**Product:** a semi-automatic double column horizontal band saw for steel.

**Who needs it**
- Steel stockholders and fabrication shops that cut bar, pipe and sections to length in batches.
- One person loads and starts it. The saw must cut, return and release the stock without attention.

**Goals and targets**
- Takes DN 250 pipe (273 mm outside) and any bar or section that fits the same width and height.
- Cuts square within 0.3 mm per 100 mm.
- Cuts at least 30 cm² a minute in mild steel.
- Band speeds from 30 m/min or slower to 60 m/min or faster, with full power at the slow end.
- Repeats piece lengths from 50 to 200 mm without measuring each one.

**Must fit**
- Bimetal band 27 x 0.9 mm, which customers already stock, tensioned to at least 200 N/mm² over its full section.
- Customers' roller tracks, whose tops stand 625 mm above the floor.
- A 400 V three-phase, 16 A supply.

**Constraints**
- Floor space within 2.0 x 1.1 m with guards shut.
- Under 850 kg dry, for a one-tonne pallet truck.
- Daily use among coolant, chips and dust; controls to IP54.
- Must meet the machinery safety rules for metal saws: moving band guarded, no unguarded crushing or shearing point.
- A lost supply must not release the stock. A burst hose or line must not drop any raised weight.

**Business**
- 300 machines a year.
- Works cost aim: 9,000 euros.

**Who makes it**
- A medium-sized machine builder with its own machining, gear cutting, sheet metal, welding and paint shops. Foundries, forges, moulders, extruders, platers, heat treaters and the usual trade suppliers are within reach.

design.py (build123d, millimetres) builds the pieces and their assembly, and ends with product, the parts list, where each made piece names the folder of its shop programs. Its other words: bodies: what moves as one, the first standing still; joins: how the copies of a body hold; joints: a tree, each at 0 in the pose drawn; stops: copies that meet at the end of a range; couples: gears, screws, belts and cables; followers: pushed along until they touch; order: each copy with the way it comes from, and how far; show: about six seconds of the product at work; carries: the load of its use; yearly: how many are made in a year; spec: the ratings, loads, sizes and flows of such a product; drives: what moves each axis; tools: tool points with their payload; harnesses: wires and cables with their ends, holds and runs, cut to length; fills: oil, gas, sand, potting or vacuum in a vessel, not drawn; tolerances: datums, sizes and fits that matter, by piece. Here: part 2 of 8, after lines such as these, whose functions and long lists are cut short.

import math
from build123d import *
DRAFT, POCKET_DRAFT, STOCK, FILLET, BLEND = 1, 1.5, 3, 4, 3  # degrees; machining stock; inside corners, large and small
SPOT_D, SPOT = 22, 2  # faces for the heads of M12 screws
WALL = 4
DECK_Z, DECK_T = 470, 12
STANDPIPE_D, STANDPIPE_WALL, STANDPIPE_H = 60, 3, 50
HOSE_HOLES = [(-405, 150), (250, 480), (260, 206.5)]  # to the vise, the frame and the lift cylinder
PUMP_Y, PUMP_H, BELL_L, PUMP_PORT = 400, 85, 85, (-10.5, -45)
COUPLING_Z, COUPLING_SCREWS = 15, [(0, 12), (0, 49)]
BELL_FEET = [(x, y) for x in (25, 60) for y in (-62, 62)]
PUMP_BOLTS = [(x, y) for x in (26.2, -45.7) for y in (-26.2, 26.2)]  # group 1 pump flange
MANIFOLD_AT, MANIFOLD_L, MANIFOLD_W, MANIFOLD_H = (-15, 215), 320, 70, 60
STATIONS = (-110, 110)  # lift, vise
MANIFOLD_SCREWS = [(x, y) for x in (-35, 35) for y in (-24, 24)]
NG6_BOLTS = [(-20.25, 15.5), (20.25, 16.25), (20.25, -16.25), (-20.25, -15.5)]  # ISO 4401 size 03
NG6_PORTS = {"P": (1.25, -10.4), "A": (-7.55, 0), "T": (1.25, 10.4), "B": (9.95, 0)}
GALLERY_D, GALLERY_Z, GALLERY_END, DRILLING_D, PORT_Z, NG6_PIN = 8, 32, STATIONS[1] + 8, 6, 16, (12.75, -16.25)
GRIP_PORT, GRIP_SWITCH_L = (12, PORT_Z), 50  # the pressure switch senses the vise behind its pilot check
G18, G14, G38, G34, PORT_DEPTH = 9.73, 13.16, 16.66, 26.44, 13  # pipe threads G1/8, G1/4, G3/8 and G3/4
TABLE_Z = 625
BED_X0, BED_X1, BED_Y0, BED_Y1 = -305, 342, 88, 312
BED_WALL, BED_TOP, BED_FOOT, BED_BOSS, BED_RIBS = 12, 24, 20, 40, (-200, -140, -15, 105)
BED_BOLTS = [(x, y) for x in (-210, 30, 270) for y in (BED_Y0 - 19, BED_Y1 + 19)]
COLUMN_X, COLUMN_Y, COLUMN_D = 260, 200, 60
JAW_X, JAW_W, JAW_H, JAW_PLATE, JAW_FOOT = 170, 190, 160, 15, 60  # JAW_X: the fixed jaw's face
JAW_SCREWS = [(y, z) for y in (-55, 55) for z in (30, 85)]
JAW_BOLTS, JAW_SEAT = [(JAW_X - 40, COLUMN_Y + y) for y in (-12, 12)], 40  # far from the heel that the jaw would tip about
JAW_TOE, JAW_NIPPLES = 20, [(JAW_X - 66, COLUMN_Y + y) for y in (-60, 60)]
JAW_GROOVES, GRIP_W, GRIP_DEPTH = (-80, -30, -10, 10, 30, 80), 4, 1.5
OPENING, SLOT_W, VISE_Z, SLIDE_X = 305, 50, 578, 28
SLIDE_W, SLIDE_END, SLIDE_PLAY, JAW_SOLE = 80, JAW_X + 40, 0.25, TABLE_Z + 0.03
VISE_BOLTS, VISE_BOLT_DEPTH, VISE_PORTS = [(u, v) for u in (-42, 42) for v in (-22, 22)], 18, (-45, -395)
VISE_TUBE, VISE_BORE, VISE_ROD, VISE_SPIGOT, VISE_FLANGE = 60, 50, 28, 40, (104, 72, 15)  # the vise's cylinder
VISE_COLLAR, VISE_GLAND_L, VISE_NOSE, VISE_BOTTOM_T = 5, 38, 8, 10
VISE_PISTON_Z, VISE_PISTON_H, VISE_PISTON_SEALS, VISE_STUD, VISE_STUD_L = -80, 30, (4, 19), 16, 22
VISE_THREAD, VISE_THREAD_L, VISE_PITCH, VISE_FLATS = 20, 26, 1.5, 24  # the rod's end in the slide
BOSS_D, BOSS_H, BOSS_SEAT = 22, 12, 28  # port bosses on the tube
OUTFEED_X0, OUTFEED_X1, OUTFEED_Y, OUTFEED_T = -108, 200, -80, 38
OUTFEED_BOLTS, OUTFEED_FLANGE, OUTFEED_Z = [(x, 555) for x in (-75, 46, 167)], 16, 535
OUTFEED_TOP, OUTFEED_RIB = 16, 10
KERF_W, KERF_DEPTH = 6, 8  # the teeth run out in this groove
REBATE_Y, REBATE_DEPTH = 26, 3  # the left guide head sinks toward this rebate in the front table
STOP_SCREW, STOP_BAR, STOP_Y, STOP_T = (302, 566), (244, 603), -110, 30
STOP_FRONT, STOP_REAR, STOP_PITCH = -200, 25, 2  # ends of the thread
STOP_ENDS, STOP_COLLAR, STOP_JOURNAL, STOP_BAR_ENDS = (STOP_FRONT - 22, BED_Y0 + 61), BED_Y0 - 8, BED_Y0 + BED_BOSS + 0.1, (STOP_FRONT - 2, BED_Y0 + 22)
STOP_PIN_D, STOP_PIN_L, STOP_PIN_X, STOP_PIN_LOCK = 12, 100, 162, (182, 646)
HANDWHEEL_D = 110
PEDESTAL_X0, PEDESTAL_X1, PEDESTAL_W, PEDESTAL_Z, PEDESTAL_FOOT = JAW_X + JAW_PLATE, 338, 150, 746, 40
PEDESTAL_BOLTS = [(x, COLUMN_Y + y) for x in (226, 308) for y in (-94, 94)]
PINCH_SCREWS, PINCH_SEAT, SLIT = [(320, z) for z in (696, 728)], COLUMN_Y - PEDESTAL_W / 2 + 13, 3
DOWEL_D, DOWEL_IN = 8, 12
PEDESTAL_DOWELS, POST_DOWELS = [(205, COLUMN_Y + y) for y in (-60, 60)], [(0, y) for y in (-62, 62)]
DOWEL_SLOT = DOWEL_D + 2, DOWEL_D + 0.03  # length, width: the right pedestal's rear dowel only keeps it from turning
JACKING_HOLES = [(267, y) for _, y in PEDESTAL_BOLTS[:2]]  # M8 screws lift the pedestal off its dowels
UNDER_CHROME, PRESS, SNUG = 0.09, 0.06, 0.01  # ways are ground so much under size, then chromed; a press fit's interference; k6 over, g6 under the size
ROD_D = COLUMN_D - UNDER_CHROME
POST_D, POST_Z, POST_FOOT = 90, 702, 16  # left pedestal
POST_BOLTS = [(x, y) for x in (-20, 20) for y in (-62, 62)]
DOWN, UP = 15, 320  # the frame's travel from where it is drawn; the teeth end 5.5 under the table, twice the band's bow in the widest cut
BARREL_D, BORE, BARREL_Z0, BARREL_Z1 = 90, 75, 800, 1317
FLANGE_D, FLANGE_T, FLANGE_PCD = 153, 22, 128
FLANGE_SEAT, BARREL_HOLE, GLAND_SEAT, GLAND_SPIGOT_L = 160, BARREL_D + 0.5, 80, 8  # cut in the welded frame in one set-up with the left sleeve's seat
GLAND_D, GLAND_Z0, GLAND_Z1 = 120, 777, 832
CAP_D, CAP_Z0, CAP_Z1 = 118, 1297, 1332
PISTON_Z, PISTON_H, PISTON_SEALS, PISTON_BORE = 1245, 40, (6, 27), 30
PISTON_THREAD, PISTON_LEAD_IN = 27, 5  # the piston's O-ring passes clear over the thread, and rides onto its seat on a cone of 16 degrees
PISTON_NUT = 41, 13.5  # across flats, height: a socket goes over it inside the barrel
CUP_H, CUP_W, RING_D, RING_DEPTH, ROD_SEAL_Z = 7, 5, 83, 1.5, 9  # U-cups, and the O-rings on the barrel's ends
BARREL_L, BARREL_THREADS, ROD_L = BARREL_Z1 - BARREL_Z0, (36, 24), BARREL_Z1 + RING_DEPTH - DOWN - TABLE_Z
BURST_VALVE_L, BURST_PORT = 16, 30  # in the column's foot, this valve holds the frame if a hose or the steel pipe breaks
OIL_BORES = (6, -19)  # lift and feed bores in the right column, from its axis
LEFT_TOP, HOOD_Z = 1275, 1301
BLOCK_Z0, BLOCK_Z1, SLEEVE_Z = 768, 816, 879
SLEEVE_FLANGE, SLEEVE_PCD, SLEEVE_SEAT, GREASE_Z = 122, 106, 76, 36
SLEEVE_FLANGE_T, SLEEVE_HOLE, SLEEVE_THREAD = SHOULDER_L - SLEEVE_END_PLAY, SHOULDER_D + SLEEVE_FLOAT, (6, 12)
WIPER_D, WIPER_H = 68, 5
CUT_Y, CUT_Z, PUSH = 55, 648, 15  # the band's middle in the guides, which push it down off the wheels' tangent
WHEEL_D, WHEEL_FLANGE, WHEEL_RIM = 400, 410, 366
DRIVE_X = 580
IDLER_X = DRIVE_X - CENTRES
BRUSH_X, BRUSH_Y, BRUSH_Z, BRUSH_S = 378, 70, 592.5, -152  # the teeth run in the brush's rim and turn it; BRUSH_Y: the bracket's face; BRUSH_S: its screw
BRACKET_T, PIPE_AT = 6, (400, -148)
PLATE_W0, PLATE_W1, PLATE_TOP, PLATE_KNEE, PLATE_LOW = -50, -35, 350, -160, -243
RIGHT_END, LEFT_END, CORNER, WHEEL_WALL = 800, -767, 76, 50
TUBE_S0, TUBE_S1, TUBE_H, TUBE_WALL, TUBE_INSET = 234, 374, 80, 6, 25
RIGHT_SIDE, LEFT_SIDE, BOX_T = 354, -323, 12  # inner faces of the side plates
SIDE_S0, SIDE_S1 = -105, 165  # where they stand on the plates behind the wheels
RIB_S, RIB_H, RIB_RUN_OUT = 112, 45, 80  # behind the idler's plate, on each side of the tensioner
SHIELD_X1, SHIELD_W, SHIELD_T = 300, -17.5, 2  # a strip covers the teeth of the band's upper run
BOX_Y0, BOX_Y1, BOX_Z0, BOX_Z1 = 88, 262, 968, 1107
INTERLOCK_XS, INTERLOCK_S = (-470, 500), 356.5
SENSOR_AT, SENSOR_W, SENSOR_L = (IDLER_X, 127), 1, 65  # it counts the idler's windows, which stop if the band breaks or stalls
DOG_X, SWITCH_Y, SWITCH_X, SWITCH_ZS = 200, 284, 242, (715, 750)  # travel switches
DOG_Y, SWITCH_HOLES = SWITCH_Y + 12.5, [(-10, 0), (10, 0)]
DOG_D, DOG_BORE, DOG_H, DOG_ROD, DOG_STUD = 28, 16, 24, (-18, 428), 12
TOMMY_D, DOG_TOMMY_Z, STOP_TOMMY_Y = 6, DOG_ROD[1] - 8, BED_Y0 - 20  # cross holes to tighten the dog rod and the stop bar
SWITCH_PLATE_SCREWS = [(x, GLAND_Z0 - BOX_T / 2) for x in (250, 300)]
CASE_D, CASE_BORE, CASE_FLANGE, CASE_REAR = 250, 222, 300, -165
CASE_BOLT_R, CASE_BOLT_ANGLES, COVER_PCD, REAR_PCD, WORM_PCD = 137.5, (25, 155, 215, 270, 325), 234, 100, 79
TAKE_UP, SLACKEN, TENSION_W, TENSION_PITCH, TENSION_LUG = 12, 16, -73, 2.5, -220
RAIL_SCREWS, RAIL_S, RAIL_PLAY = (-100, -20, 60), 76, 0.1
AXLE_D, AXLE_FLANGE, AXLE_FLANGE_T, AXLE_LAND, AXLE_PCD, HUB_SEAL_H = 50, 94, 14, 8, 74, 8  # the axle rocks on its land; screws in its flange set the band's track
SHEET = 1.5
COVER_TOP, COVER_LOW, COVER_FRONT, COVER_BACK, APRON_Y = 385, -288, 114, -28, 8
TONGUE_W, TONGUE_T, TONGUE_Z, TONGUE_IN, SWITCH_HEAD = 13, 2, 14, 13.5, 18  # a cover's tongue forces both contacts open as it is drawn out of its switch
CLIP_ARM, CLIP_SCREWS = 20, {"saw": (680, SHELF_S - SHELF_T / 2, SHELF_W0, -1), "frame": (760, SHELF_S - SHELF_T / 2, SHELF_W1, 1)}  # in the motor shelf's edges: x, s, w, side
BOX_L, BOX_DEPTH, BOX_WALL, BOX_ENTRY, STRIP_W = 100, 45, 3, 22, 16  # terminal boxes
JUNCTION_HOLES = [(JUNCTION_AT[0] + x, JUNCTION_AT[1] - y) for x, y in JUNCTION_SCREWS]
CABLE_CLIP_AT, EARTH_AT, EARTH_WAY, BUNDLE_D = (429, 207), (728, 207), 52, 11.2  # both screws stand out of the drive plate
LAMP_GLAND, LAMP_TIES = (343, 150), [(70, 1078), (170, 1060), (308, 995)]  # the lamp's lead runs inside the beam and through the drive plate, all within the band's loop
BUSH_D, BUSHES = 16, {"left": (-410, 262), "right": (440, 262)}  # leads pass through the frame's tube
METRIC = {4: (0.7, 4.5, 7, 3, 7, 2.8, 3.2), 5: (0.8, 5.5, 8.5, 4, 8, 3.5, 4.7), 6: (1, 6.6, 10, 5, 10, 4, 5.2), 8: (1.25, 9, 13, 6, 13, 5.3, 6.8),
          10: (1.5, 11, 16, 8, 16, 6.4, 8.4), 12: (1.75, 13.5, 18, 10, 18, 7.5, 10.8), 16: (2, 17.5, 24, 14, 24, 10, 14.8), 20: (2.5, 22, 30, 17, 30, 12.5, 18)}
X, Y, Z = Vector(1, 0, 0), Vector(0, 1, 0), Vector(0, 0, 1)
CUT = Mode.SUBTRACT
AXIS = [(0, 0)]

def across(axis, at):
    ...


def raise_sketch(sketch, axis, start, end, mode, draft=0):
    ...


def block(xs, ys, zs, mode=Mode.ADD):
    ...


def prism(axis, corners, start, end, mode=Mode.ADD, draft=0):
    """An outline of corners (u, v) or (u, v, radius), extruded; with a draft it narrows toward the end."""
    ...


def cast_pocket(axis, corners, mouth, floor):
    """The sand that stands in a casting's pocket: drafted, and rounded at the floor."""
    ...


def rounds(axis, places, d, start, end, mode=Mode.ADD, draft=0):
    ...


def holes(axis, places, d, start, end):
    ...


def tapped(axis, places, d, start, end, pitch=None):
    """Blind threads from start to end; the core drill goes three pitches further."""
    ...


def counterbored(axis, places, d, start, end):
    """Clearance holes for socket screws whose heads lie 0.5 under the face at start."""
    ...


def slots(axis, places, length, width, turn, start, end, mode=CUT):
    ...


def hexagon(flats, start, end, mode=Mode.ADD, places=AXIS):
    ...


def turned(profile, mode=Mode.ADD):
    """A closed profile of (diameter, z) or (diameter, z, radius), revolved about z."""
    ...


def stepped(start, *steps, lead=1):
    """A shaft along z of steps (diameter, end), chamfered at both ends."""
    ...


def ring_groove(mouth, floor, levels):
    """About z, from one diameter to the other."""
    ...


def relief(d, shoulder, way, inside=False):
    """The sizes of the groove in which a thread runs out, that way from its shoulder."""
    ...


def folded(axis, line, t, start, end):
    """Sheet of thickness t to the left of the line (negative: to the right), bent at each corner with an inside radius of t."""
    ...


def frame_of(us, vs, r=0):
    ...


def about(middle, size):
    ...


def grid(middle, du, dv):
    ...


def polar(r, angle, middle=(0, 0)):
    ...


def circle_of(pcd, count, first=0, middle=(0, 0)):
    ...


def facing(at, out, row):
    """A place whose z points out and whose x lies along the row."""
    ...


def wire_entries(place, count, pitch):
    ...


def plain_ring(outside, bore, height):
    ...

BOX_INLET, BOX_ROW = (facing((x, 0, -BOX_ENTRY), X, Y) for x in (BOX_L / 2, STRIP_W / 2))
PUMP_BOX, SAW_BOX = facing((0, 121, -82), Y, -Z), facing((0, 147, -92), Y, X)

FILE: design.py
def lid_screws(width):
    return grid((0, 0), BOX_L - 12, width - 12)


def terminal_box(width, ways, inlet):
    """Its mouth is z = 0; a cable comes in from +x to the strip of terminals in its middle."""
    with BuildPart(mode=Mode.PRIVATE) as box:
        prism("z", frame_of(about(0, BOX_L), about(0, width), 6), -BOX_DEPTH, 0)
        prism("z", frame_of(about(0, BOX_L - 4 * BOX_WALL), about(0, width - 2 * BOX_WALL), 3), BOX_WALL - BOX_DEPTH, 0, CUT)
        rounds("z", lid_screws(width), 10, -BOX_DEPTH, 0)
        block(about(0, STRIP_W), about(0, width - 30), (-BOX_DEPTH, 8 - BOX_ENTRY))
        wire_entries(BOX_ROW, ways, 8)
        holes("z", lid_screws(width), 4, -10, 0)
        holes("x", [(0, -BOX_ENTRY)], inlet, BOX_L / 4, BOX_L / 2)
    return box.part


def make_box_lid(width):
    with BuildPart() as lid:
        prism("z", frame_of(about(0, BOX_L), about(0, width), 6), 0, BOX_WALL)
        holes("z", lid_screws(width), 4.5, 0, BOX_WALL)
    return lid.part


def motor_case(across_fins, length, shaft, box, inlet):
    """The finned body of an IEC motor behind its shaft's shoulder at z = 0, with its terminal box toward +y."""
    d, front, back = across_fins, -0.14 * across_fins, 0.4 * across_fins - length
    turned([(0, -1), (0.4 * d, -1), (0.4 * d, -0.05 * d), (0.92 * d, -0.05 * d, 6), (0.92 * d, front), (0.88 * d, front), (0.88 * d, back), (d, back), (d, -length, 10), (0, -length)])
    with BuildSketch(across("z", back)) as fins:
        with PolarLocations(0.45 * d, 24):
            Rectangle(0.1 * d, 3.5)
    raise_sketch(fins, "z", back, front, Mode.ADD)
    block(about(0, 0.6 * BOX_L), (0.4 * d, box.position.Y - BOX_DEPTH), about(box.position.Z, 0.8 * BOX_L))
    add(box * terminal_box(BOX_L, 4, inlet))
    for k in (0.3, 0.5, 0.7):  # air grille
        turned([(k * d - 8, -length), (k * d + 8, -length), (k * d + 8, 3 - length), (k * d - 8, 3 - length)], CUT)
    holes("z", AXIS, shaft + 0.2, 20 - length, 0)


def motor_shaft(d, out, length, key, key_top, key_length):
    with BuildPart() as shaft:
        stepped(20.1 - length, (d, out))
        slots("x", [(0, out / 2)], key_length, key, 90, 0, key_top, Mode.ADD)
    return shaft.part


def make_pump_motor():
    with BuildPart() as motor:
        motor_case(156, 237, 19, PUMP_BOX, 16)
        turned([(19.2, -12), (120, -12), (120, 0), (80, 0), (80, 3), (19.2, 3)])  # IEC 80 B14
        holes("z", circle_of(100, 4, 45), 6, -12, 0)
    return motor.part


def make_pump_motor_shaft():
    return motor_shaft(19, 40, 237, 6, 12, 30)


def make_bell_housing():
    """Along z from the motor's face; its foot lies toward -y."""
    with BuildPart() as bell:
        stepped(0, (120, 10), (76, BELL_L - 12))
        prism("z", frame_of((-56, 40), about(0, 80), 10), BELL_L - 12, BELL_L)
        block(about(0, 20), (-PUMP_H, -30), (30, 55))
        block(about(0, 148), (-PUMP_H, 10 - PUMP_H), (13, 72))
        holes("z", AXIS, 80, 0, 3.5)
        holes("z", AXIS, 56, 0, BELL_L - 12)
        holes("z", AXIS, 25.4, 0, BELL_L)
        holes("z", circle_of(100, 4, 45), 6.6, 0, 10)
        holes("z", PUMP_BOLTS, 6, BELL_L - 12, BELL_L)
        holes("y", [(0, COUPLING_Z + COUPLING_SCREWS[1][1])], 14, 0, 40)  # a key reaches the coupling
        holes("y", [(y, x) for x, y in BELL_FEET], 9, -PUMP_H, 10 - PUMP_H)
    return bell.part


def make_coupling():
    with BuildPart() as coupling:
        turned([(19, 0), (40, 0), (40, 25), (38, 25), (38, 41), (40, 41), (40, 57), (10, 57), (10, 41), (19, 41)])
        block((0, 12.3), about(0, 6), (0, 25), CUT)
        block((0, 6.2), about(0, 2.4), (41, 57), CUT)
        holes("y", COUPLING_SCREWS, 6, 0, 20)
    return coupling.part


def make_oil_pump():
    with BuildPart() as pump:
        prism("z", frame_of((-54, 34), about(0, 68.5), 8), -14, 0)
        prism("z", frame_of(about(-10.5, 54), about(0, 56), 16), -90, -14)
        rounds("z", AXIS, 25.4, 0, 6)
        holes("z", PUMP_BOLTS, 7, -14, 0)
        holes("z", AXIS, 10.2, -24, 6)
        for side, port_d in (-1, G14), (1, G38):
            holes("y", [PUMP_PORT], port_d, 15 * side, 28 * side)
    return pump.part


def make_oil_pump_shaft():
    with BuildPart() as shaft:
        stepped(-23.9, (10, 29), lead=0.5)
        block((0, 6), about(0, 2.4), (14, 27))
    return shaft.part


def make_manifold():
    half, side = MANIFOLD_L / 2, MANIFOLD_W / 2
    with BuildPart() as manifold:
        block((-half, half), (-side, side), (0, MANIFOLD_H))
        for name, end in (("P", 1), ("T", -1)):  # each gallery is drilled from its own end
            y = NG6_PORTS[name][1]
            holes("x", [(y, GALLERY_Z)], GALLERY_D, end * half, -end * GALLERY_END)
            tapped("x", [(y, GALLERY_Z)], G14, end * half, end * (half - PORT_DEPTH))
        for x in STATIONS:  # NG6 subplate faces
            tapped("z", [(x + u, v) for u, v in NG6_BOLTS], 5, MANIFOLD_H, MANIFOLD_H - 12)
            holes("z", [(x + NG6_PIN[0], NG6_PIN[1])], 4, MANIFOLD_H - 5, MANIFOLD_H)
            for name, (u, v) in NG6_PORTS.items():
                holes("z", [(x + u, v)], DRILLING_D, GALLERY_Z if name in "PT" else PORT_Z, MANIFOLD_H)
            for name, way in (("A", -1), ("B", 1)):
                at = [(x + NG6_PORTS[name][0], PORT_Z)]
                holes("y", at, GALLERY_D, way * side, -way * DRILLING_D / 2)
                tapped("y", at, G14, way * side, way * (side - PORT_DEPTH))
        holes("x", [GRIP_PORT], DRILLING_D, half, STATIONS[1] + NG6_PORTS["B"][0])
        tapped("x", [GRIP_PORT], G14, half, half - PORT_DEPTH)  # pressure switch
        tapped("z", [(0, NG6_PORTS["P"][1])], G14, MANIFOLD_H, MANIFOLD_H - PORT_DEPTH)  # gauge
        holes("z", [(0, NG6_PORTS["P"][1])], DRILLING_D, GALLERY_Z, MANIFOLD_H)
        holes("z", MANIFOLD_SCREWS, 9, 0, MANIFOLD_H)
    return manifold.part


def valve_body(length, height):
    block(about(0, length), about(0, 46), (0, height))
    holes("z", NG6_BOLTS, 5.5, 0, height)


def sandwich_valve(left, right):
    with BuildPart() as valve:
        rounds("x", [(0, 20)], 22, -38 - left, 38 + right)
        valve_body(76, 40)
        holes("z", list(NG6_PORTS.values()), 7.5, 0, 40)
    return valve.part


def make_relief_valve():
    return sandwich_valve(60, 0)


def make_reducing_valve():
    return sandwich_valve(0, 60)


def make_pilot_check():
    return sandwich_valve(14, 14)


def make_counterbalance_valve():
    return sandwich_valve(60, 14)


def make_pressure_switch():
    with BuildPart() as switch:
        stepped(-11, (G14, 0), (22, GRIP_SWITCH_L), lead=0.6)
        hexagon(22.1, 0, 12)
    return switch.part


VALVE_LEAD = facing((-30, 10, 70), Y, X)


def make_solenoid_valve():
    with BuildPart() as valve:
        for side in (-1, 1):
            rounds("x", [(0, 23)], 45, 32 * side, 106.5 * side)
        valve_body(65, 46)
        prism("y", frame_of(about(0, 90), (40, 83.5), 4), -10, 10)  # both coils are wired in this box
        holes("z", list(NG6_PORTS.values()), 7.5, 0, 12)
    return valve.part


def make_pressure_gauge():
    with BuildPart() as gauge:
        stepped(-12, (G14, 0), lead=0.6)
        block(about(0, 14), about(0, 14), (0, 14))
        rounds("y", [(0, 42)], 63, -10, 18)
        holes("y", [(0, 42)], 57, 16, 18)
        with Locations(facing((0, 16, 42), Y, Z)):
            with PolarLocations(24, 13, -135, 270, endpoint=True):
                Box(5, 0.6, 0.6, mode=CUT)  # ticks
            with Locations((8, 0, 0.5)):
                Box(26, 1.5, 1)  # pointer
    return gauge.part


# Bed and vise

BED_UNDER, JAW_BACK = TABLE_Z - BED_TOP, JAW_X - JAW_PLATE - JAW_FOOT
BED_SLOT = frame_of((JAW_BACK - OPENING - 12, JAW_X + 12), about(COLUMN_Y, SLOT_W), 10)
BED_WAY = frame_of((SLIDE_X - OPENING - 4, SLIDE_END + 4), about(COLUMN_Y, SLIDE_W + 12), 10)
BED_THRUST_FACE = frame_of(about(STOP_SCREW[0], 46), (BED_Y0 + BED_BOSS, BED_Y0 + BED_BOSS + 24), 10)
BED_DRAIN = frame_of((BED_X0 - 20, BED_X1 + 20), about(COLUMN_Y + 60, 30))
BED_POST_BOLTS, BED_DOWELS = ([(x - COLUMN_X, y + COLUMN_Y) for x, y in places] for places in (POST_BOLTS, POST_DOWELS))


def bed_core():
    """The room under the bed; ribs carry the slotted top, and bosses take the threads"""
    def rib(middle, width, wall, tip):
        way = math.copysign(1, tip - wall)
        return [(middle - way * width / 2, wall, 9), (middle - way * width / 2, tip, 2), (middle + way * width / 2, tip, 2), (middle + way * width / 2, wall, 9)]

    left, right, front, rear = BED_X0 + 26, BED_X1 + STOCK - BED_WALL, BED_Y0 + BED_WALL - STOCK, BED_Y1 + STOCK - BED_WALL
    along_front = sorted([*((x, 6, 50) for x in BED_RIBS), *((x, 24, 22) for x, _ in OUTFEED_BOLTS), (STOP_BAR[0], 30, BED_BOSS)])
    room = [(left + 20, front, 12), *(corner for x, width, depth in along_front for corner in rib(x, width, front, BED_Y0 + depth)), *rib(STOP_SCREW[0], 32, front, BED_Y0 + BED_BOSS + 1)[:2],
            (right, BED_Y0 + BED_BOSS + 1, 12), (right, rear, 12), *(corner for x in BED_RIBS[::-1] for corner in rib(x, 6, rear, BED_Y1 - 50)), (left + 20, rear, 12), (left, rear - 20, 12), (left, front + 20, 12)]
    return cast_pocket("z", room, DECK_Z - STOCK, BED_UNDER - SPOT)


def bed_casting():
    core, sole, flange = bed_core(), DECK_Z - STOCK, DECK_Z + BED_FOOT + SPOT
    x0, x1, y0, y1 = BED_X0 - 2 * STOCK, BED_X1 + STOCK, BED_Y0 - 2 * STOCK, BED_Y1 + STOCK
    with BuildPart() as bed:
        prism("z", [(x0 + 32, y0, 9), (x1, y0, 9), (x1, y1, 9), (x0 + 32, y1, 9), (x0, y1 - 32, 9), (x0, y0 + 32, 9)], sole, TABLE_Z + STOCK, draft=DRAFT)
        prism("z", frame_of((BED_X0 + 50, BED_X1 - 20), (BED_Y0 - 36, BED_Y1 + 36), 12), sole, flange, draft=DRAFT)
        fillet(bed.edges(Select.NEW), FILLET)
        add(core, mode=CUT)
    return bed.part


def make_bed():
    casting, xs, ys, sole, top = bed_casting(), (BED_X0 - 10, BED_X1 + 10), (BED_Y0 - 40, BED_Y1 + 40), DECK_Z - STOCK, TABLE_Z + STOCK
    with BuildPart() as bed:
        add(casting)
        block((BED_X0, xs[1]), ys, (DECK_Z, TABLE_Z), Mode.INTERSECT)
        block(xs, (ys[0], BED_Y0), (DECK_Z + 1.5 * BED_FOOT, top), CUT)
        prism("z", BED_SLOT, sole, top, CUT)
        prism("z", BED_WAY, sole, BED_UNDER, CUT)
        prism("z", BED_THRUST_FACE, sole, STOP_SCREW[1] + 16, CUT)
        prism("z", BED_DRAIN, sole, DECK_Z + BED_FOOT, CUT)  # lets coolant out
        holes("z", BED_BOLTS, 13.5, sole, DECK_Z + BED_FOOT)
        holes("z", BED_BOLTS, SPOT_D, DECK_Z + BED_FOOT, top)
        tapped("z", BED_POST_BOLTS + PEDESTAL_BOLTS, 12, TABLE_Z, TABLE_Z - BED_TOP)  # they also take the eye bolts that lift the bed
        holes("z", BED_DOWELS + PEDESTAL_DOWELS, DOWEL_D, TABLE_Z - DOWEL_IN - 2, top)
        holes("z", HOSE_HOLES[2:], STANDPIPE_D - 2 * STANDPIPE_WALL, sole, top)  # the lift cylinder's fittings
        holes("x", [(COLUMN_Y, VISE_Z)], VISE_SPIGOT, BED_X0, BED_X0 + 32)
        tapped("x", [(COLUMN_Y + u, VISE_Z + v) for u, v in VISE_BOLTS], 10, BED_X0, BED_X0 + VISE_BOLT_DEPTH)
        holes("y", OUTFEED_BOLTS, 12, BED_Y0, BED_Y0 + 28)
        holes("y", [STOP_SCREW], 16, BED_Y0, BED_Y0 + BED_BOSS)
        tapped("y", [STOP_BAR], 16, BED_Y0, BED_Y0 + 26)
    return bed.part


def front_table_casting():
    under, flange, bay = TABLE_Z - OUTFEED_T, BED_Y0 - OUTFEED_FLANGE - SPOT, (OUTFEED_X1 - OUTFEED_X0 - OUTFEED_RIB) / len(OUTFEED_BOLTS)
    with BuildPart() as table:
        prism("z", frame_of((OUTFEED_X0, OUTFEED_X1), (OUTFEED_Y, BED_Y0 + STOCK + 1), STOCK), TABLE_Z + STOCK, OUTFEED_Z, draft=DRAFT)
        prism("x", [(OUTFEED_Y, under), (OUTFEED_Y + 2.5 * OUTFEED_RIB, under, 20), (flange - OUTFEED_RIB, OUTFEED_Z), (OUTFEED_Y, OUTFEED_Z)], OUTFEED_X0, OUTFEED_X1, CUT)
        for k in range(len(OUTFEED_BOLTS)):  # a pocket for each screw, between sloping ribs
            xs = OUTFEED_X0 + OUTFEED_RIB + k * bay, OUTFEED_X0 + (k + 1) * bay
            add(cast_pocket("z", frame_of(xs, (OUTFEED_Y + OUTFEED_RIB, flange), 8), OUTFEED_Z, TABLE_Z - OUTFEED_TOP), mode=CUT)
    return table.part


def make_front_table():
    casting, xs = front_table_casting(), (OUTFEED_X0, OUTFEED_X1)
    with BuildPart() as table:
        add(casting)
        prism("x", [(OUTFEED_Y, OUTFEED_Z), (BED_Y0, OUTFEED_Z), (BED_Y0, TABLE_Z), (OUTFEED_Y + STOCK, TABLE_Z), (OUTFEED_Y, TABLE_Z - STOCK)], *xs, Mode.INTERSECT)
        block(xs, (REBATE_Y, BED_Y0), (TABLE_Z - REBATE_DEPTH, TABLE_Z), CUT)
        block(xs, about(CUT_Y, KERF_W), (TABLE_Z - KERF_DEPTH, TABLE_Z), CUT)
        holes("y", OUTFEED_BOLTS, 13.5, OUTFEED_Y, BED_Y0)
        holes("y", OUTFEED_BOLTS, SPOT_D, OUTFEED_Y, BED_Y0 - OUTFEED_FLANGE)
    return table.part


SLIDE_BODY = (SLIDE_X, SLIDE_END), about(COLUMN_Y, SLIDE_W), (VISE_Z - 20, BED_UNDER - SLIDE_PLAY)
SLIDE_TONGUE = (JAW_BACK, JAW_X - JAW_PLATE), about(COLUMN_Y, SLOT_W - SLIDE_PLAY), (VISE_Z, JAW_SOLE)


def make_vise_slide():
    with BuildPart() as slide:
        block(*SLIDE_BODY)
        block(*SLIDE_TONGUE)
        tapped("z", JAW_BOLTS, 12, JAW_SOLE, BED_UNDER)
        tapped("x", [(COLUMN_Y, VISE_Z)], VISE_THREAD, SLIDE_X, SLIDE_X + 30, VISE_PITCH)
    return slide.part


def moving_jaw_casting():
    face, toe, top = JAW_X - JAW_PLATE, TABLE_Z + JAW_TOE + SPOT, TABLE_Z + JAW_H
    with BuildPart() as jaw:
        prism("x", frame_of(about(COLUMN_Y, JAW_W), (TABLE_Z - STOCK - 1, top), STOCK), face + STOCK, JAW_BACK, draft=DRAFT)
        prism("y", [(JAW_BACK, toe - 1), (face - 42, toe, FILLET), (face - 8, top), (JAW_BACK, top)], *about(COLUMN_Y, JAW_W), CUT)
        add(cast_pocket("x", frame_of(about(COLUMN_Y, 70), (TABLE_Z + JAW_SEAT + SPOT, top + 20), 8), JAW_BACK, face - 14), mode=CUT)  # between the ribs
    return jaw.part


def make_moving_jaw():
    casting, face, toe, top = moving_jaw_casting(), JAW_X - JAW_PLATE, TABLE_Z + JAW_TOE, TABLE_Z + JAW_H
    with BuildPart() as jaw:
        add(casting)
        block((JAW_BACK, face), about(COLUMN_Y, JAW_W), (JAW_SOLE, top), Mode.INTERSECT)
        holes("z", JAW_BOLTS, 13.5, TABLE_Z, top)
        holes("z", JAW_BOLTS, SPOT_D - 2, TABLE_Z + JAW_SEAT, top)
        holes("z", JAW_NIPPLES, 6, TABLE_Z, toe)  # grease for the ways
        holes("z", JAW_NIPPLES, 14, toe, top)
        tapped("x", [(COLUMN_Y + y, TABLE_Z + z) for y, z in JAW_SCREWS], 8, face, face - 16)
    return jaw.part


def make_jaw_plate():
    """Its gripping face is x = 0."""
    with BuildPart() as plate:
        block((0, JAW_PLATE), about(0, JAW_W), (0.5, JAW_H + 0.5))
        counterbored("x", JAW_SCREWS, 8, 0, JAW_PLATE)
        for y in JAW_GROOVES:
            block((0, GRIP_DEPTH), about(y, GRIP_W), (0, JAW_H + 1), CUT)
    return plate.part


# The vise's cylinder. Its flange seats on the bed at z = 0; its ports face -x.

VISE_ROD_ENDS = VISE_PISTON_Z - VISE_STUD_L, SLIDE_X - BED_X0 + VISE_THREAD_L
VISE_SHOULDERS = VISE_PISTON_Z + VISE_PISTON_H, SLIDE_X - BED_X0
VISE_FLOOR, VISE_PORT_FACE = VISE_ROD_ENDS[0] - OPENING, -BOSS_SEAT - BOSS_H  # the rod's end meets the floor when the vise is open
VISE_TUBE_ENDS = VISE_FLOOR - 3, -VISE_COLLAR
VISE_SEAL_D, VISE_SEAL_H = 35, 5
VISE_SEAL_Z, VISE_RING_Z, VISE_STUD_RING_Z = -30, -VISE_GLAND_L / 2, VISE_PISTON_Z + VISE_PISTON_H / 2
VISE_GLAND_GROOVES = (VISE_BORE, VISE_BORE - 3.1, about(VISE_RING_Z, 2.7)), (VISE_ROD, VISE_SEAL_D, (VISE_SEAL_Z - 0.3, VISE_SEAL_Z + VISE_SEAL_H))
VISE_PISTON_GROOVES = [(VISE_BORE, VISE_BORE - 2 * CUP_W, (z, z + CUP_H)) for z in VISE_PISTON_SEALS]
VISE_ROD_GROOVES = (VISE_STUD, VISE_STUD - 3.1, about(VISE_STUD_RING_Z, 2.7)), relief(VISE_STUD, VISE_PISTON_Z + 3, -1), (VISE_THREAD, 17.7, (VISE_SHOULDERS[1], VISE_SHOULDERS[1] + 3))
VISE_FLAT_SPAN = VISE_SHOULDERS[1] - 14, VISE_SHOULDERS[1]


def make_vise_barrel():
    (bottom, mouth), ports = VISE_TUBE_ENDS, [(0, z) for z in VISE_PORTS]
    with BuildPart() as barrel:
        turned([(VISE_BORE, bottom), (VISE_TUBE - 6, bottom), (VISE_TUBE, bottom + 3), (VISE_TUBE, mouth), (VISE_BORE + 2, mouth), (VISE_BORE, mouth - 4)])
        holes("x", ports, BOSS_D + 1, -VISE_TUBE / 2, -BOSS_SEAT)
        holes("x", ports, DRILLING_D, -BOSS_SEAT, 0)
    return barrel.part


def make_vise_bottom():
    seat = VISE_TUBE_ENDS[0]
    with BuildPart() as bottom:
        stepped(seat - VISE_BOTTOM_T, (VISE_TUBE, seat), (VISE_BORE - 0.5, VISE_FLOOR))
    return bottom.part


def make_vise_flange():
    length, width, t = VISE_FLANGE
    with BuildPart() as flange:
        prism("z", frame_of(about(0, length), about(0, width), 8), -t, 0)
        holes("z", AXIS, VISE_TUBE + 0.2, -t, 0)
        holes("z", VISE_BOLTS, METRIC[10][1], -t, 0)
    return flange.part


def make_port_boss():
    return plain_ring(BOSS_D, G14, BOSS_H)


def make_vise_gland():
    """Its collar is held between the tube's end and the bed."""
    body, collar, nose = VISE_BORE - 0.05, VISE_TUBE - 1, VISE_SPIGOT - 0.05
    with BuildPart() as gland:
        stepped(-VISE_GLAND_L, (body, -VISE_COLLAR), (collar, 0), (nose, VISE_NOSE), lead=0.5)
        holes("z", AXIS, VISE_ROD, -VISE_GLAND_L, VISE_NOSE)
        holes("z", AXIS, VISE_ROD + 8, VISE_NOSE - WIPER_H, VISE_NOSE)
        for groove in VISE_GLAND_GROOVES:
            ring_groove(*groove)
    return gland.part


def make_vise_piston():
    with BuildPart() as piston:
        stepped(0, (VISE_BORE - 0.08, VISE_PISTON_H))
        turned([(0, 0), (VISE_STUD, 0), (VISE_STUD, VISE_PISTON_H - 2), (VISE_STUD + 2, VISE_PISTON_H), (0, VISE_PISTON_H)], CUT)
        for groove in VISE_PISTON_GROOVES:
            ring_groove(*groove)
    return piston.part


def make_vise_rod():
    (tail, tip), (seat, shoulder), way = VISE_ROD_ENDS, VISE_SHOULDERS, VISE_ROD - UNDER_CHROME
    with BuildPart() as rod:
        stepped(tail, (VISE_STUD, VISE_PISTON_Z), (VISE_STUD - 0.04, seat), (way, shoulder), (VISE_THREAD, tip), lead=1.2)
        turned([(way - 3, shoulder), (way, shoulder), (way, shoulder - 4)], CUT)  # lead-in for the rod seal
        for groove in VISE_ROD_GROOVES:
            ring_groove(*groove)
        for side in (-1, 1):
            block((side * VISE_FLATS / 2, side * VISE_ROD), about(0, VISE_ROD), VISE_FLAT_SPAN, CUT)
    return rod.part


def make_vise_rod_seal():
    return u_cup(VISE_ROD, VISE_SEAL_D, VISE_SEAL_H, 0.8)


def make_vise_piston_seal():
    return u_cup(VISE_BORE - 2 * CUP_W, VISE_BORE, CUP_H, 1)


def make_vise_wiper():
    return u_cup(VISE_ROD, VISE_ROD + 8, WIPER_H, 0.8)


# Length stop

def make_stop_screw():
    """Along z, which is the machine's y."""
    with BuildPart() as screw:
        stepped(STOP_ENDS[0], (11.98, STOP_FRONT), (16, STOP_REAR), (20, STOP_COLLAR), (28, BED_Y0), (15.95, STOP_JOURNAL), (12, STOP_ENDS[1]), lead=1.2)
        turned([(13, STOP_FRONT), (16, STOP_FRONT), (16, STOP_FRONT + 1.5)], CUT)
        ring_groove(*relief(16, STOP_REAR, -1))
        ring_groove(*relief(12, STOP_JOURNAL, 1))
        block((5, 7), (-6, 6), (STOP_ENDS[0], STOP_FRONT - 1), CUT)  # flat for the handwheel's set screw
    return screw.part


def make_stop_bar():
    with BuildPart() as bar:
        stepped(STOP_BAR_ENDS[0], (24.95, BED_Y0), (16, STOP_BAR_ENDS[1]), lead=1.5)
        ring_groove(*relief(16, BED_Y0, 1))
        holes("y", [(0, STOP_TOMMY_Y)], TOMMY_D, -25, 25)
    return bar.part


def length_stop_blank():
    nut = [(218, 580, 24), (283, 580, 10), (283, 528, 18), (321, 528, 18), (321, 580, 18)]
    boss = [(298, 594, 10), (298, 630, 20), (270, 634, 8)]
    finger = [(256, 663, 12), (JAW_X + 4, 657, 8), (JAW_X + 4, 637, 8), (218, 635, 6)]  # with its pin pushed back, long stock passes it
    with BuildPart() as stop:
        prism("y", [*nut, *boss, *finger], 0, STOP_T)
    return stop.part


def make_length_stop():
    blank = length_stop_blank()
    with BuildPart() as stop:
        add(blank)
        holes("x", [(STOP_T / 2, STOP_PIN_LOCK[1])], STOP_PIN_D + 0.1, STOP_PIN_X, STOP_SCREW[0])
        holes("y", [STOP_PIN_LOCK], 6, 0, STOP_T / 2)
        holes("y", [STOP_SCREW], 16, 0, STOP_T)
        holes("y", [STOP_BAR], 25, 0, STOP_T)
    return stop.part


def make_handwheel():
    with BuildPart() as wheel:
        turned([(12, 0), (28, 0), (28, 24, 2), (12, 24)])
        with PolarLocations(0, 4, 10), Locations(Location((30, 0, 20), (0, 72, 0))):
            Cone(7, 4.5, 40)  # dished spokes
        block(about(0, 30), (-47, -38), (23, 29))  # pad for a crank handle
        turned(frame_of((HANDWHEEL_D - 24, HANDWHEEL_D), (20, 32), 5.5))
        holes("x", [(0, 6)], 6, 0, 22)
    return wheel.part


# Columns and lift cylinder

def right_pedestal_casting():
    """Without its cored bore."""
    xs, sole, foot = (PEDESTAL_X0 - STOCK - 2, PEDESTAL_X1 + 1), TABLE_Z - STOCK, TABLE_Z + PEDESTAL_FOOT + SPOT
    with BuildPart() as pedestal:
        prism("z", frame_of(xs, (BED_Y0, BED_Y1), FILLET), sole, PEDESTAL_Z, draft=DRAFT)
        for side in (-1, 1):
            wall, edge = COLUMN_Y + side * PEDESTAL_W / 2, COLUMN_Y + side * PEDESTAL_W
            prism("x", [(edge, foot), (wall + side, foot, 5), (wall - side, PEDESTAL_Z), (edge, PEDESTAL_Z)], *xs, CUT)
        fillet(pedestal.faces().sort_by(Axis.Z)[-1].edges(), STOCK)
    return pedestal.part

def make_right_pedestal():
    casting, foot = right_pedestal_casting(), TABLE_Z + PEDESTAL_FOOT
    with BuildPart() as pedestal:
        add(casting)
        block((PEDESTAL_X0, BED_X1), (BED_Y0, BED_Y1), (TABLE_Z, PEDESTAL_Z), Mode.INTERSECT)
        holes("z", [(COLUMN_X, COLUMN_Y)], COLUMN_D, TABLE_Z, PEDESTAL_Z)
        block((COLUMN_X, BED_X1), about(COLUMN_Y, SLIT), (TABLE_Z, PEDESTAL_Z), CUT)
        holes("y", PINCH_SCREWS, 13.5, PINCH_SEAT, COLUMN_Y)
        holes("y", PINCH_SCREWS, 20, BED_Y0, PINCH_SEAT)
        tapped("y", PINCH_SCREWS, 12, COLUMN_Y, COLUMN_Y + 32)
        holes("z", PEDESTAL_BOLTS, 13.5, TABLE_Z, foot)
        holes("z", [*PEDESTAL_BOLTS, (DOG_X, DOG_Y)], SPOT_D, foot, PEDESTAL_Z)
        holes("z", JACKING_HOLES, 8, TABLE_Z, foot + SPOT)
        holes("z", PEDESTAL_DOWELS[:1], DOWEL_D, TABLE_Z, TABLE_Z + DOWEL_IN + 2)
        slots("z", PEDESTAL_DOWELS[1:], *DOWEL_SLOT, 90, TABLE_Z, TABLE_Z + DOWEL_IN + 2)
        tapped("x", [(COLUMN_Y + y, TABLE_Z + z) for y, z in JAW_SCREWS], 8, PEDESTAL_X0, PEDESTAL_X0 + 16)
        tapped("z", [(DOG_X, DOG_Y)], DOG_STUD, foot, foot - 22)
    return pedestal.part


def left_pedestal_casting():
    """Without its cored bore."""
    foot, top = POST_FOOT + SPOT, POST_Z - TABLE_Z
    with BuildPart() as pedestal:
        turned([(0, -STOCK), (2 * POST_D, -STOCK), (2 * POST_D, foot), (POST_D + 1, foot, FILLET), (POST_D - 1.5, top, STOCK), (0, top)])
        prism("z", [(-36, -78, 16), (36, -78, 16), (50, 0, 60), (36, 78, 16), (-36, 78, 16), (-50, 0, 60)], -STOCK, top, Mode.INTERSECT, DRAFT)
    return pedestal.part


def make_left_pedestal():
    casting, top = left_pedestal_casting(), POST_Z - TABLE_Z
    with BuildPart() as pedestal:
        add(casting)
        split(bisect_by=Plane.XY)
        holes("z", AXIS, COLUMN_D, 0, top)
        holes("z", POST_BOLTS, 13.5, 0, POST_FOOT)
        holes("z", POST_BOLTS, SPOT_D, POST_FOOT, top)
        holes("z", POST_DOWELS, DOWEL_D, 0, top)
    return pedestal.part


def make_dowel(d, length):
    with BuildPart() as pin:
        stepped(0, (d, length), lead=0.5)
    return pin.part


def make_left_column():
    with BuildPart() as column:
        stepped(0, (COLUMN_D + PRESS, POST_Z - TABLE_Z), (ROD_D, LEFT_TOP - TABLE_Z), lead=2)
    return column.part


PISTON_RELIEF = relief(PISTON_THREAD, PISTON_Z + PISTON_H - TABLE_Z, -1)


def make_right_column():
    """The lift cylinder's rod. One bore leads oil over the piston, the other under it"""
    seat, lift, feed = PISTON_Z - TABLE_Z, [(0, OIL_BORES[0])], [(0, OIL_BORES[1])]
    spigot, neck = PISTON_BORE - 0.1, min(PISTON_RELIEF[2])
    with BuildPart() as column:
        stepped(0, (COLUMN_D, PEDESTAL_Z - TABLE_Z), (ROD_D, seat), (spigot, neck), (PISTON_THREAD, ROD_L), lead=1.5)
        turned([(ROD_D - 3, seat), (ROD_D, seat), (ROD_D, seat - 4)], CUT)  # lead-in for the rod seal
        turned([(PISTON_THREAD, neck), (spigot, neck), (spigot, neck - PISTON_LEAD_IN)], CUT)  # lead-in for the piston's O-ring
        ring_groove(*PISTON_RELIEF)
        holes("z", lift, GALLERY_D, 0, ROD_L)
        holes("z", feed, GALLERY_D, 0, seat - 6)
        holes("y", [(0, seat - 10)], DRILLING_D, -COLUMN_D / 2, OIL_BORES[1])
        tapped("z", lift, G14, 0, BURST_PORT)  # the burst valve sits behind the pipe
        tapped("z", feed, G14, 0, PORT_DEPTH)
        block((-PISTON_BORE, PISTON_BORE), (OIL_BORES[0] - GALLERY_D / 4, PISTON_BORE), (ROD_L - 3, ROD_L), CUT)  # lets oil out while the cap rests on the rod
    return column.part


def make_barrel():
    with BuildPart() as barrel:  # M90 x 2 at both ends
        turned([(BORE + 2, 0), (BARREL_D - 3, 0), (BARREL_D, 1.5), (BARREL_D, BARREL_L - 1.5), (BARREL_D - 3, BARREL_L), (BORE + 2, BARREL_L), (BORE, BARREL_L - 4), (BORE, 4)])
    return barrel.part


FLANGE_SCREWS = circle_of(FLANGE_PCD, 3, -90)


def make_barrel_flange():
    bore, bevel = BARREL_D + 0.2, 6  # the lower bead lies in the bevel, and is faced with the seat after welding
    with BuildPart() as flange:
        turned([(bore, bevel), (bore + 2 * bevel, 0), (FLANGE_D - 1, 0), (FLANGE_D, 0.5), (FLANGE_D, FLANGE_T - 2), (FLANGE_D - 4, FLANGE_T), (bore, FLANGE_T)])
        holes("z", FLANGE_SCREWS, METRIC[10][1], 0, FLANGE_T)
    return flange.part


ROD_SEAL_GROOVE = COLUMN_D, COLUMN_D + 2 * CUP_W, (ROD_SEAL_Z, ROD_SEAL_Z + CUP_H + 0.3)
PISTON_RING_GROOVE = PISTON_BORE, PISTON_BORE + 3.2, about(PISTON_H / 2, 2.8)
PISTON_GROOVES = [(BORE, BORE - 2 * CUP_W, (z, z + CUP_H)) for z in PISTON_SEALS]
GREASE_GROOVE = COLUMN_D, COLUMN_D + 3, about(GREASE_Z, 8)
SPANNER_HOLE, SPANNER_Z = (10, 9), 9  # for a pin spanner: diameter, depth; from the closed end


def make_gland():
    """Its spigot centres the barrel's foot in the frame; its shoulder stands 1 clear, so that only the flange seats"""
    floor, top, bore = BARREL_Z0 - GLAND_Z0, GLAND_Z1 - GLAND_Z0, COLUMN_D + 0.2
    with BuildPart() as gland:
        turned([(WIPER_D, 0), (WIPER_D + 2, -GLAND_SPIGOT_L), (GLAND_SEAT - 2, -GLAND_SPIGOT_L), (GLAND_SEAT - 0.15, 1 - GLAND_SPIGOT_L), (GLAND_SEAT - 0.15, 1),
                (GLAND_D - 2, 1), (GLAND_D, 2), (GLAND_D, top - 4), (GLAND_D - 8, top), (BARREL_D, top), (BARREL_D, floor),
                (RING_D, floor), (RING_D, floor - RING_DEPTH), (bore, floor - RING_DEPTH), (bore, WIPER_H), (WIPER_D, WIPER_H)])
        ring_groove(*relief(BARREL_D, floor, 1, inside=True))
        ring_groove(*ROD_SEAL_GROOVE)
        holes("y", [(0, SPANNER_Z)], SPANNER_HOLE[0], GLAND_D / 2, GLAND_D / 2 - SPANNER_HOLE[1])
    return gland.part


def make_barrel_cap():
    floor, top = BARREL_Z1 - CAP_Z0, CAP_Z1 - CAP_Z0
    with BuildPart() as cap:
        turned([(BARREL_D, 0), (CAP_D - 2, 0), (CAP_D, 1), (CAP_D, top - 2), (CAP_D - 4, top), (0, top), (0, floor + RING_DEPTH), (RING_D, floor + RING_DEPTH), (RING_D, floor), (BARREL_D, floor)])
        ring_groove(*relief(BARREL_D, floor, -1, inside=True))
        holes("z", AXIS, 6, floor, top)  # bleed screw
        for side in (-1, 1):
            holes("y", [(0, top - SPANNER_Z)], SPANNER_HOLE[0], side * CAP_D / 2, side * (CAP_D / 2 - SPANNER_HOLE[1]))
    return cap.part


def make_guide_sleeve():
    length = PISTON_Z - UP - BARREL_Z0  # its top meets the piston at the end of the lift
    bore = COLUMN_D + 0.04  # the press fit closes it to the column's size
    with BuildPart() as sleeve:
        turned([(COLUMN_D + 2, 0), (BORE - 2, 0), (BORE + PRESS, 2), (BORE + PRESS, length - 3), (BORE - 2, length), (66, length), (66, length - 16), (bore, length - 16), (bore, 2)])
    return sleeve.part


def make_piston():
    with BuildPart() as piston:
        turned([(PISTON_BORE + 2, 0), (BORE - 2, 0), (BORE - 0.08, 2), (BORE - 0.08, PISTON_H - 2), (BORE - 2, PISTON_H), (PISTON_BORE, PISTON_H), (PISTON_BORE, 2)])
        for groove in (PISTON_RING_GROOVE, *PISTON_GROOVES):
            ring_groove(*groove)
    return piston.part


def make_piston_nut():
    flats, height = PISTON_NUT
    with BuildPart() as nut:
        hexagon(flats, 0, height)
        turned([(PISTON_THREAD, 0), (flats - 1, 0), (flats + 9, 3), (flats + 9, height - 3), (flats - 1, height), (PISTON_THREAD, height)], Mode.INTERSECT)
    return nut.part


def u_cup(bore, outside, height, flare=0):
    mid = (bore + outside) / 2
    with BuildPart() as seal:
        turned([(bore, 0), (outside, 0), (outside + flare, height), (mid + 2.5, height), (mid, height * 0.4), (mid - 2.5, height), (bore - flare, height)])
    return seal.part


def make_rod_seal():
    return u_cup(COLUMN_D, COLUMN_D + 2 * CUP_W, CUP_H, 1)


def make_piston_seal():
    return u_cup(BORE - 2 * CUP_W, BORE, CUP_H, 1)


def make_wiper():
    return u_cup(COLUMN_D, WIPER_D, WIPER_H, 0.8)


def make_piston_ring():
    with BuildPart() as ring:
        Torus(PISTON_BORE / 2 + 1, 1)
    return ring.part


def make_barrel_ring():
    with BuildPart() as ring:
        Torus(RING_D / 2 - 1, 1)
    return ring.part


def make_nipple():
    with BuildPart() as nipple:
        turned([(0, -5.5), (6, -5.5), (6, 3), (4.5, 6), (6.5, 8), (6.5, 9.5), (4, 12), (0, 12)])
        hexagon(7, 0, 3)
    return nipple.part


def make_left_sleeve():
    top, low, nipple = SLEEVE_Z - BLOCK_Z1, BLOCK_Z0 - BLOCK_Z1, [(0, GREASE_Z)]
    with BuildPart() as sleeve:
        stepped(low, (SLEEVE_SEAT - 0.05, 0), (SLEEVE_FLANGE, SLEEVE_FLANGE_T), (POST_D, top), lead=2)
        holes("z", AXIS, COLUMN_D, low, top)
        ring_groove(*GREASE_GROOVE)
        for z in (low, top - WIPER_H):
            holes("z", AXIS, WIPER_D, z, z + WIPER_H)
        holes("z", circle_of(SLEEVE_PCD, 4, 45), SLEEVE_HOLE, 0, SLEEVE_FLANGE_T)
        holes("y", nipple, 6, -POST_D / 2, 0)
    return sleeve.part


def make_column_hood():
    return plain_ring(BARREL_D, BARREL_D - 8, HOOD_Z - WALL - BOX_Z1)


def make_hood_lid():
    return plain_ring(BARREL_D, 4, WALL)  # the hole lets air in and out


def make_dog_rod():
    with BuildPart() as rod:
        stepped(DOG_ROD[0], (DOG_STUD, 0), (DOG_BORE, DOG_ROD[1]), lead=1.2)
        ring_groove(*relief(DOG_STUD, 0, -1))
        holes("y", [(0, DOG_TOMMY_Z)], TOMMY_D, -DOG_BORE, DOG_BORE)
    return rod.part


def make_dog():
    with BuildPart() as dog:  # ramps of 30 degrees for the switch's roller
        turned([(DOG_BORE + 0.1, -DOG_H / 2), (20, -DOG_H / 2), (DOG_D, -5), (DOG_D, 5), (20, DOG_H / 2), (DOG_BORE + 0.1, DOG_H / 2)])
        holes("x", AXIS, 6, -DOG_D / 2, 0)
    return dog.part


def make_switch_plate():
    with BuildPart() as plate:
        prism("y", frame_of((SWITCH_X - 12, SWITCH_X + 72), (SWITCH_ZS[0] - 18, GLAND_Z0 + 4), 4), SWITCH_Y - WALL, SWITCH_Y)
        slots("y", SWITCH_PLATE_SCREWS, 13, METRIC[6][1], 0, SWITCH_Y - WALL, SWITCH_Y)  # to set the rollers to the dogs
        holes("y", [(SWITCH_X, z + k) for z in SWITCH_ZS for k in (-10, 10)], 4, SWITCH_Y - WALL, SWITCH_Y)
    return plate.part


def make_limit_switch():
    with BuildPart() as body:
        prism("z", frame_of(about(0, 31), (-55, 12), 2), 0, 30)
        holes("z", SWITCH_HOLES, 4.3, 0, 30)
        holes("y", [(0, 12.5)], 8.2, -2, 12)
    return body.part


def make_switch_plunger():
    with BuildPart() as plunger:
        rounds("y", [(0, 12.5)], 8, 4, 24)
        rounds("z", [(0, 25.5)], 11, 10.5, 14.5)
    return plunger.part


def make_cover_switch():
    with BuildPart() as body:
        prism("z", frame_of(about(0, 31), (-55, SWITCH_HEAD), 2), 0, 30)
        holes("z", SWITCH_HOLES, 4.3, 0, 30)
        block(about(0, TONGUE_W + 3), (SWITCH_HEAD - TONGUE_IN - 1.5, SWITCH_HEAD), about(TONGUE_Z + 0.5, 3 * TONGUE_T), CUT)
    return body.part


def make_cover_tongue():
    """In its switch's frame; its foot lies on the cover's top wall"""
    wall, under = COVER_TOP - SHEET - INTERLOCK_S, TONGUE_Z - TONGUE_T / 2
    with BuildPart() as tongue:
        folded("x", [(SWITCH_HEAD - TONGUE_IN, under), (wall, under), (wall, under + 8)], TONGUE_T, *about(0, TONGUE_W))
        block(about(0, 30), (wall - TONGUE_T, wall), (under + 6, under + 20))
    return tongue.part


def make_band_sensor():
    """Its face is z = 0."""
    with BuildPart() as sensor:
        stepped(-SENSOR_L, (12, -6), (10.5, 0), lead=0.5)
    return sensor.part


def make_sensor_nut():
    return panel_nut(12, 17)


# Saw frame

def plate_edge(end):
    """The outer edge of the plate behind a wheel, from the tube round to the bottom."""
    out = math.copysign(1, end)
    return [(end - out * TUBE_INSET, TUBE_S0), (end, TUBE_S0), (end, PLATE_KNEE), (end - out * CORNER, PLATE_LOW)]


def make_frame_tube():
    span = LEFT_END + TUBE_INSET, RIGHT_END - TUBE_INSET
    front = PLATE_W1 + TUBE_H
    with BuildPart() as tube:
        prism("x", frame_of((TUBE_S0, TUBE_S1), (PLATE_W1, front), 2 * TUBE_WALL), *span)
        prism("x", frame_of((TUBE_S0 + TUBE_WALL, TUBE_S1 - TUBE_WALL), (PLATE_W1 + TUBE_WALL, front - TUBE_WALL), TUBE_WALL), *span, CUT)
        holes("z", [(x + u, INTERLOCK_S) for x in INTERLOCK_XS for u, _ in SWITCH_HOLES], 4, front - TUBE_WALL, front)
        holes("z", [*BUSHES.values()], BUSH_D, PLATE_W1, front)
    return tube.part


def make_drive_plate():
    edge, span = plate_edge(RIGHT_END), (PLATE_W0, PLATE_W1)
    with BuildPart() as plate:
        prism("z", [(SHIELD_X1, PLATE_TOP), (edge[0][0], PLATE_TOP), *edge, (455, PLATE_LOW), (400, -192), (RIGHT_SIDE, -192), (RIGHT_SIDE, 110), (SHIELD_X1, SIDE_S1)], *span)
        holes("z", [*JUNCTION_HOLES, CABLE_CLIP_AT, EARTH_AT], 6, *span)
        holes("z", [BUSHES["right"]], BUSH_D + 1, *span)
        holes("z", [(DRIVE_X, 0)], CASE_D + 0.1, *span)
        holes("z", [polar(CASE_BOLT_R, a, (DRIVE_X, 0)) for a in CASE_BOLT_ANGLES], 13.5, *span)
        holes("z", [(BRUSH_X, BRUSH_S)], 8, *span)
        holes("z", [PIPE_AT], G14, *span)
        holes("z", [LAMP_GLAND], 12, *span)
    return plate.part


def make_idler_plate():
    edge, span = plate_edge(LEFT_END), (PLATE_W0, PLATE_W1)
    with BuildPart() as plate:
        prism("z", [(LEFT_SIDE, PLATE_TOP), (edge[0][0], PLATE_TOP), *edge, (LEFT_SIDE - 55, PLATE_LOW), (LEFT_SIDE, PLATE_KNEE)], *span)
        slots("z", [(IDLER_X + (SLACKEN - TAKE_UP) / 2, 0)], AXLE_D + SLACKEN + TAKE_UP, AXLE_D + 2, 0, *span)  # its ends stop the axle
        holes("z", [(IDLER_X + x, s) for x in RAIL_SCREWS for s in (-RAIL_S, RAIL_S)], 10, *span)
        holes("z", [BUSHES["left"]], BUSH_D + 1, *span)
        holes("z", [SENSOR_AT], 12, *span)
    return plate.part


def make_idler_rib():
    x0, x1, toe, crest = LEFT_END + BOX_T, LEFT_SIDE - BOX_T, PLATE_W0 - BOX_T, PLATE_W0 - RIB_H
    with BuildPart() as rib:  # keeps the band's pull from tilting the axle
        prism("y", [(x0, PLATE_W0), (x1, PLATE_W0), (x1, toe), (x1 - RIB_RUN_OUT, crest, 20), (x0 + RIB_RUN_OUT, crest, 20), (x0, toe)], *about(0, BOX_T))
    return rib.part


def make_band_shield():
    with BuildPart() as strip:
        block((LEFT_SIDE, SHIELD_X1), (WHEEL_D / 2 - 1, TUBE_S0), (SHIELD_W, SHIELD_W + SHIELD_T))
    return strip.part


def make_clip(d):
    bore = [(CLIP_ARM, d / 2 + 1)]
    with BuildPart() as clip:
        rounds("x", bore, d + 2, -7.5, 7.5)
        prism("z", [(-7.5, -8, 4), (7.5, -8, 4), (7.5, CLIP_ARM), (-7.5, CLIP_ARM)], 0, 2)
        holes("x", bore, d, -7.5, 7.5)
        holes("z", AXIS, 6.4, 0, 2)
    return clip.part
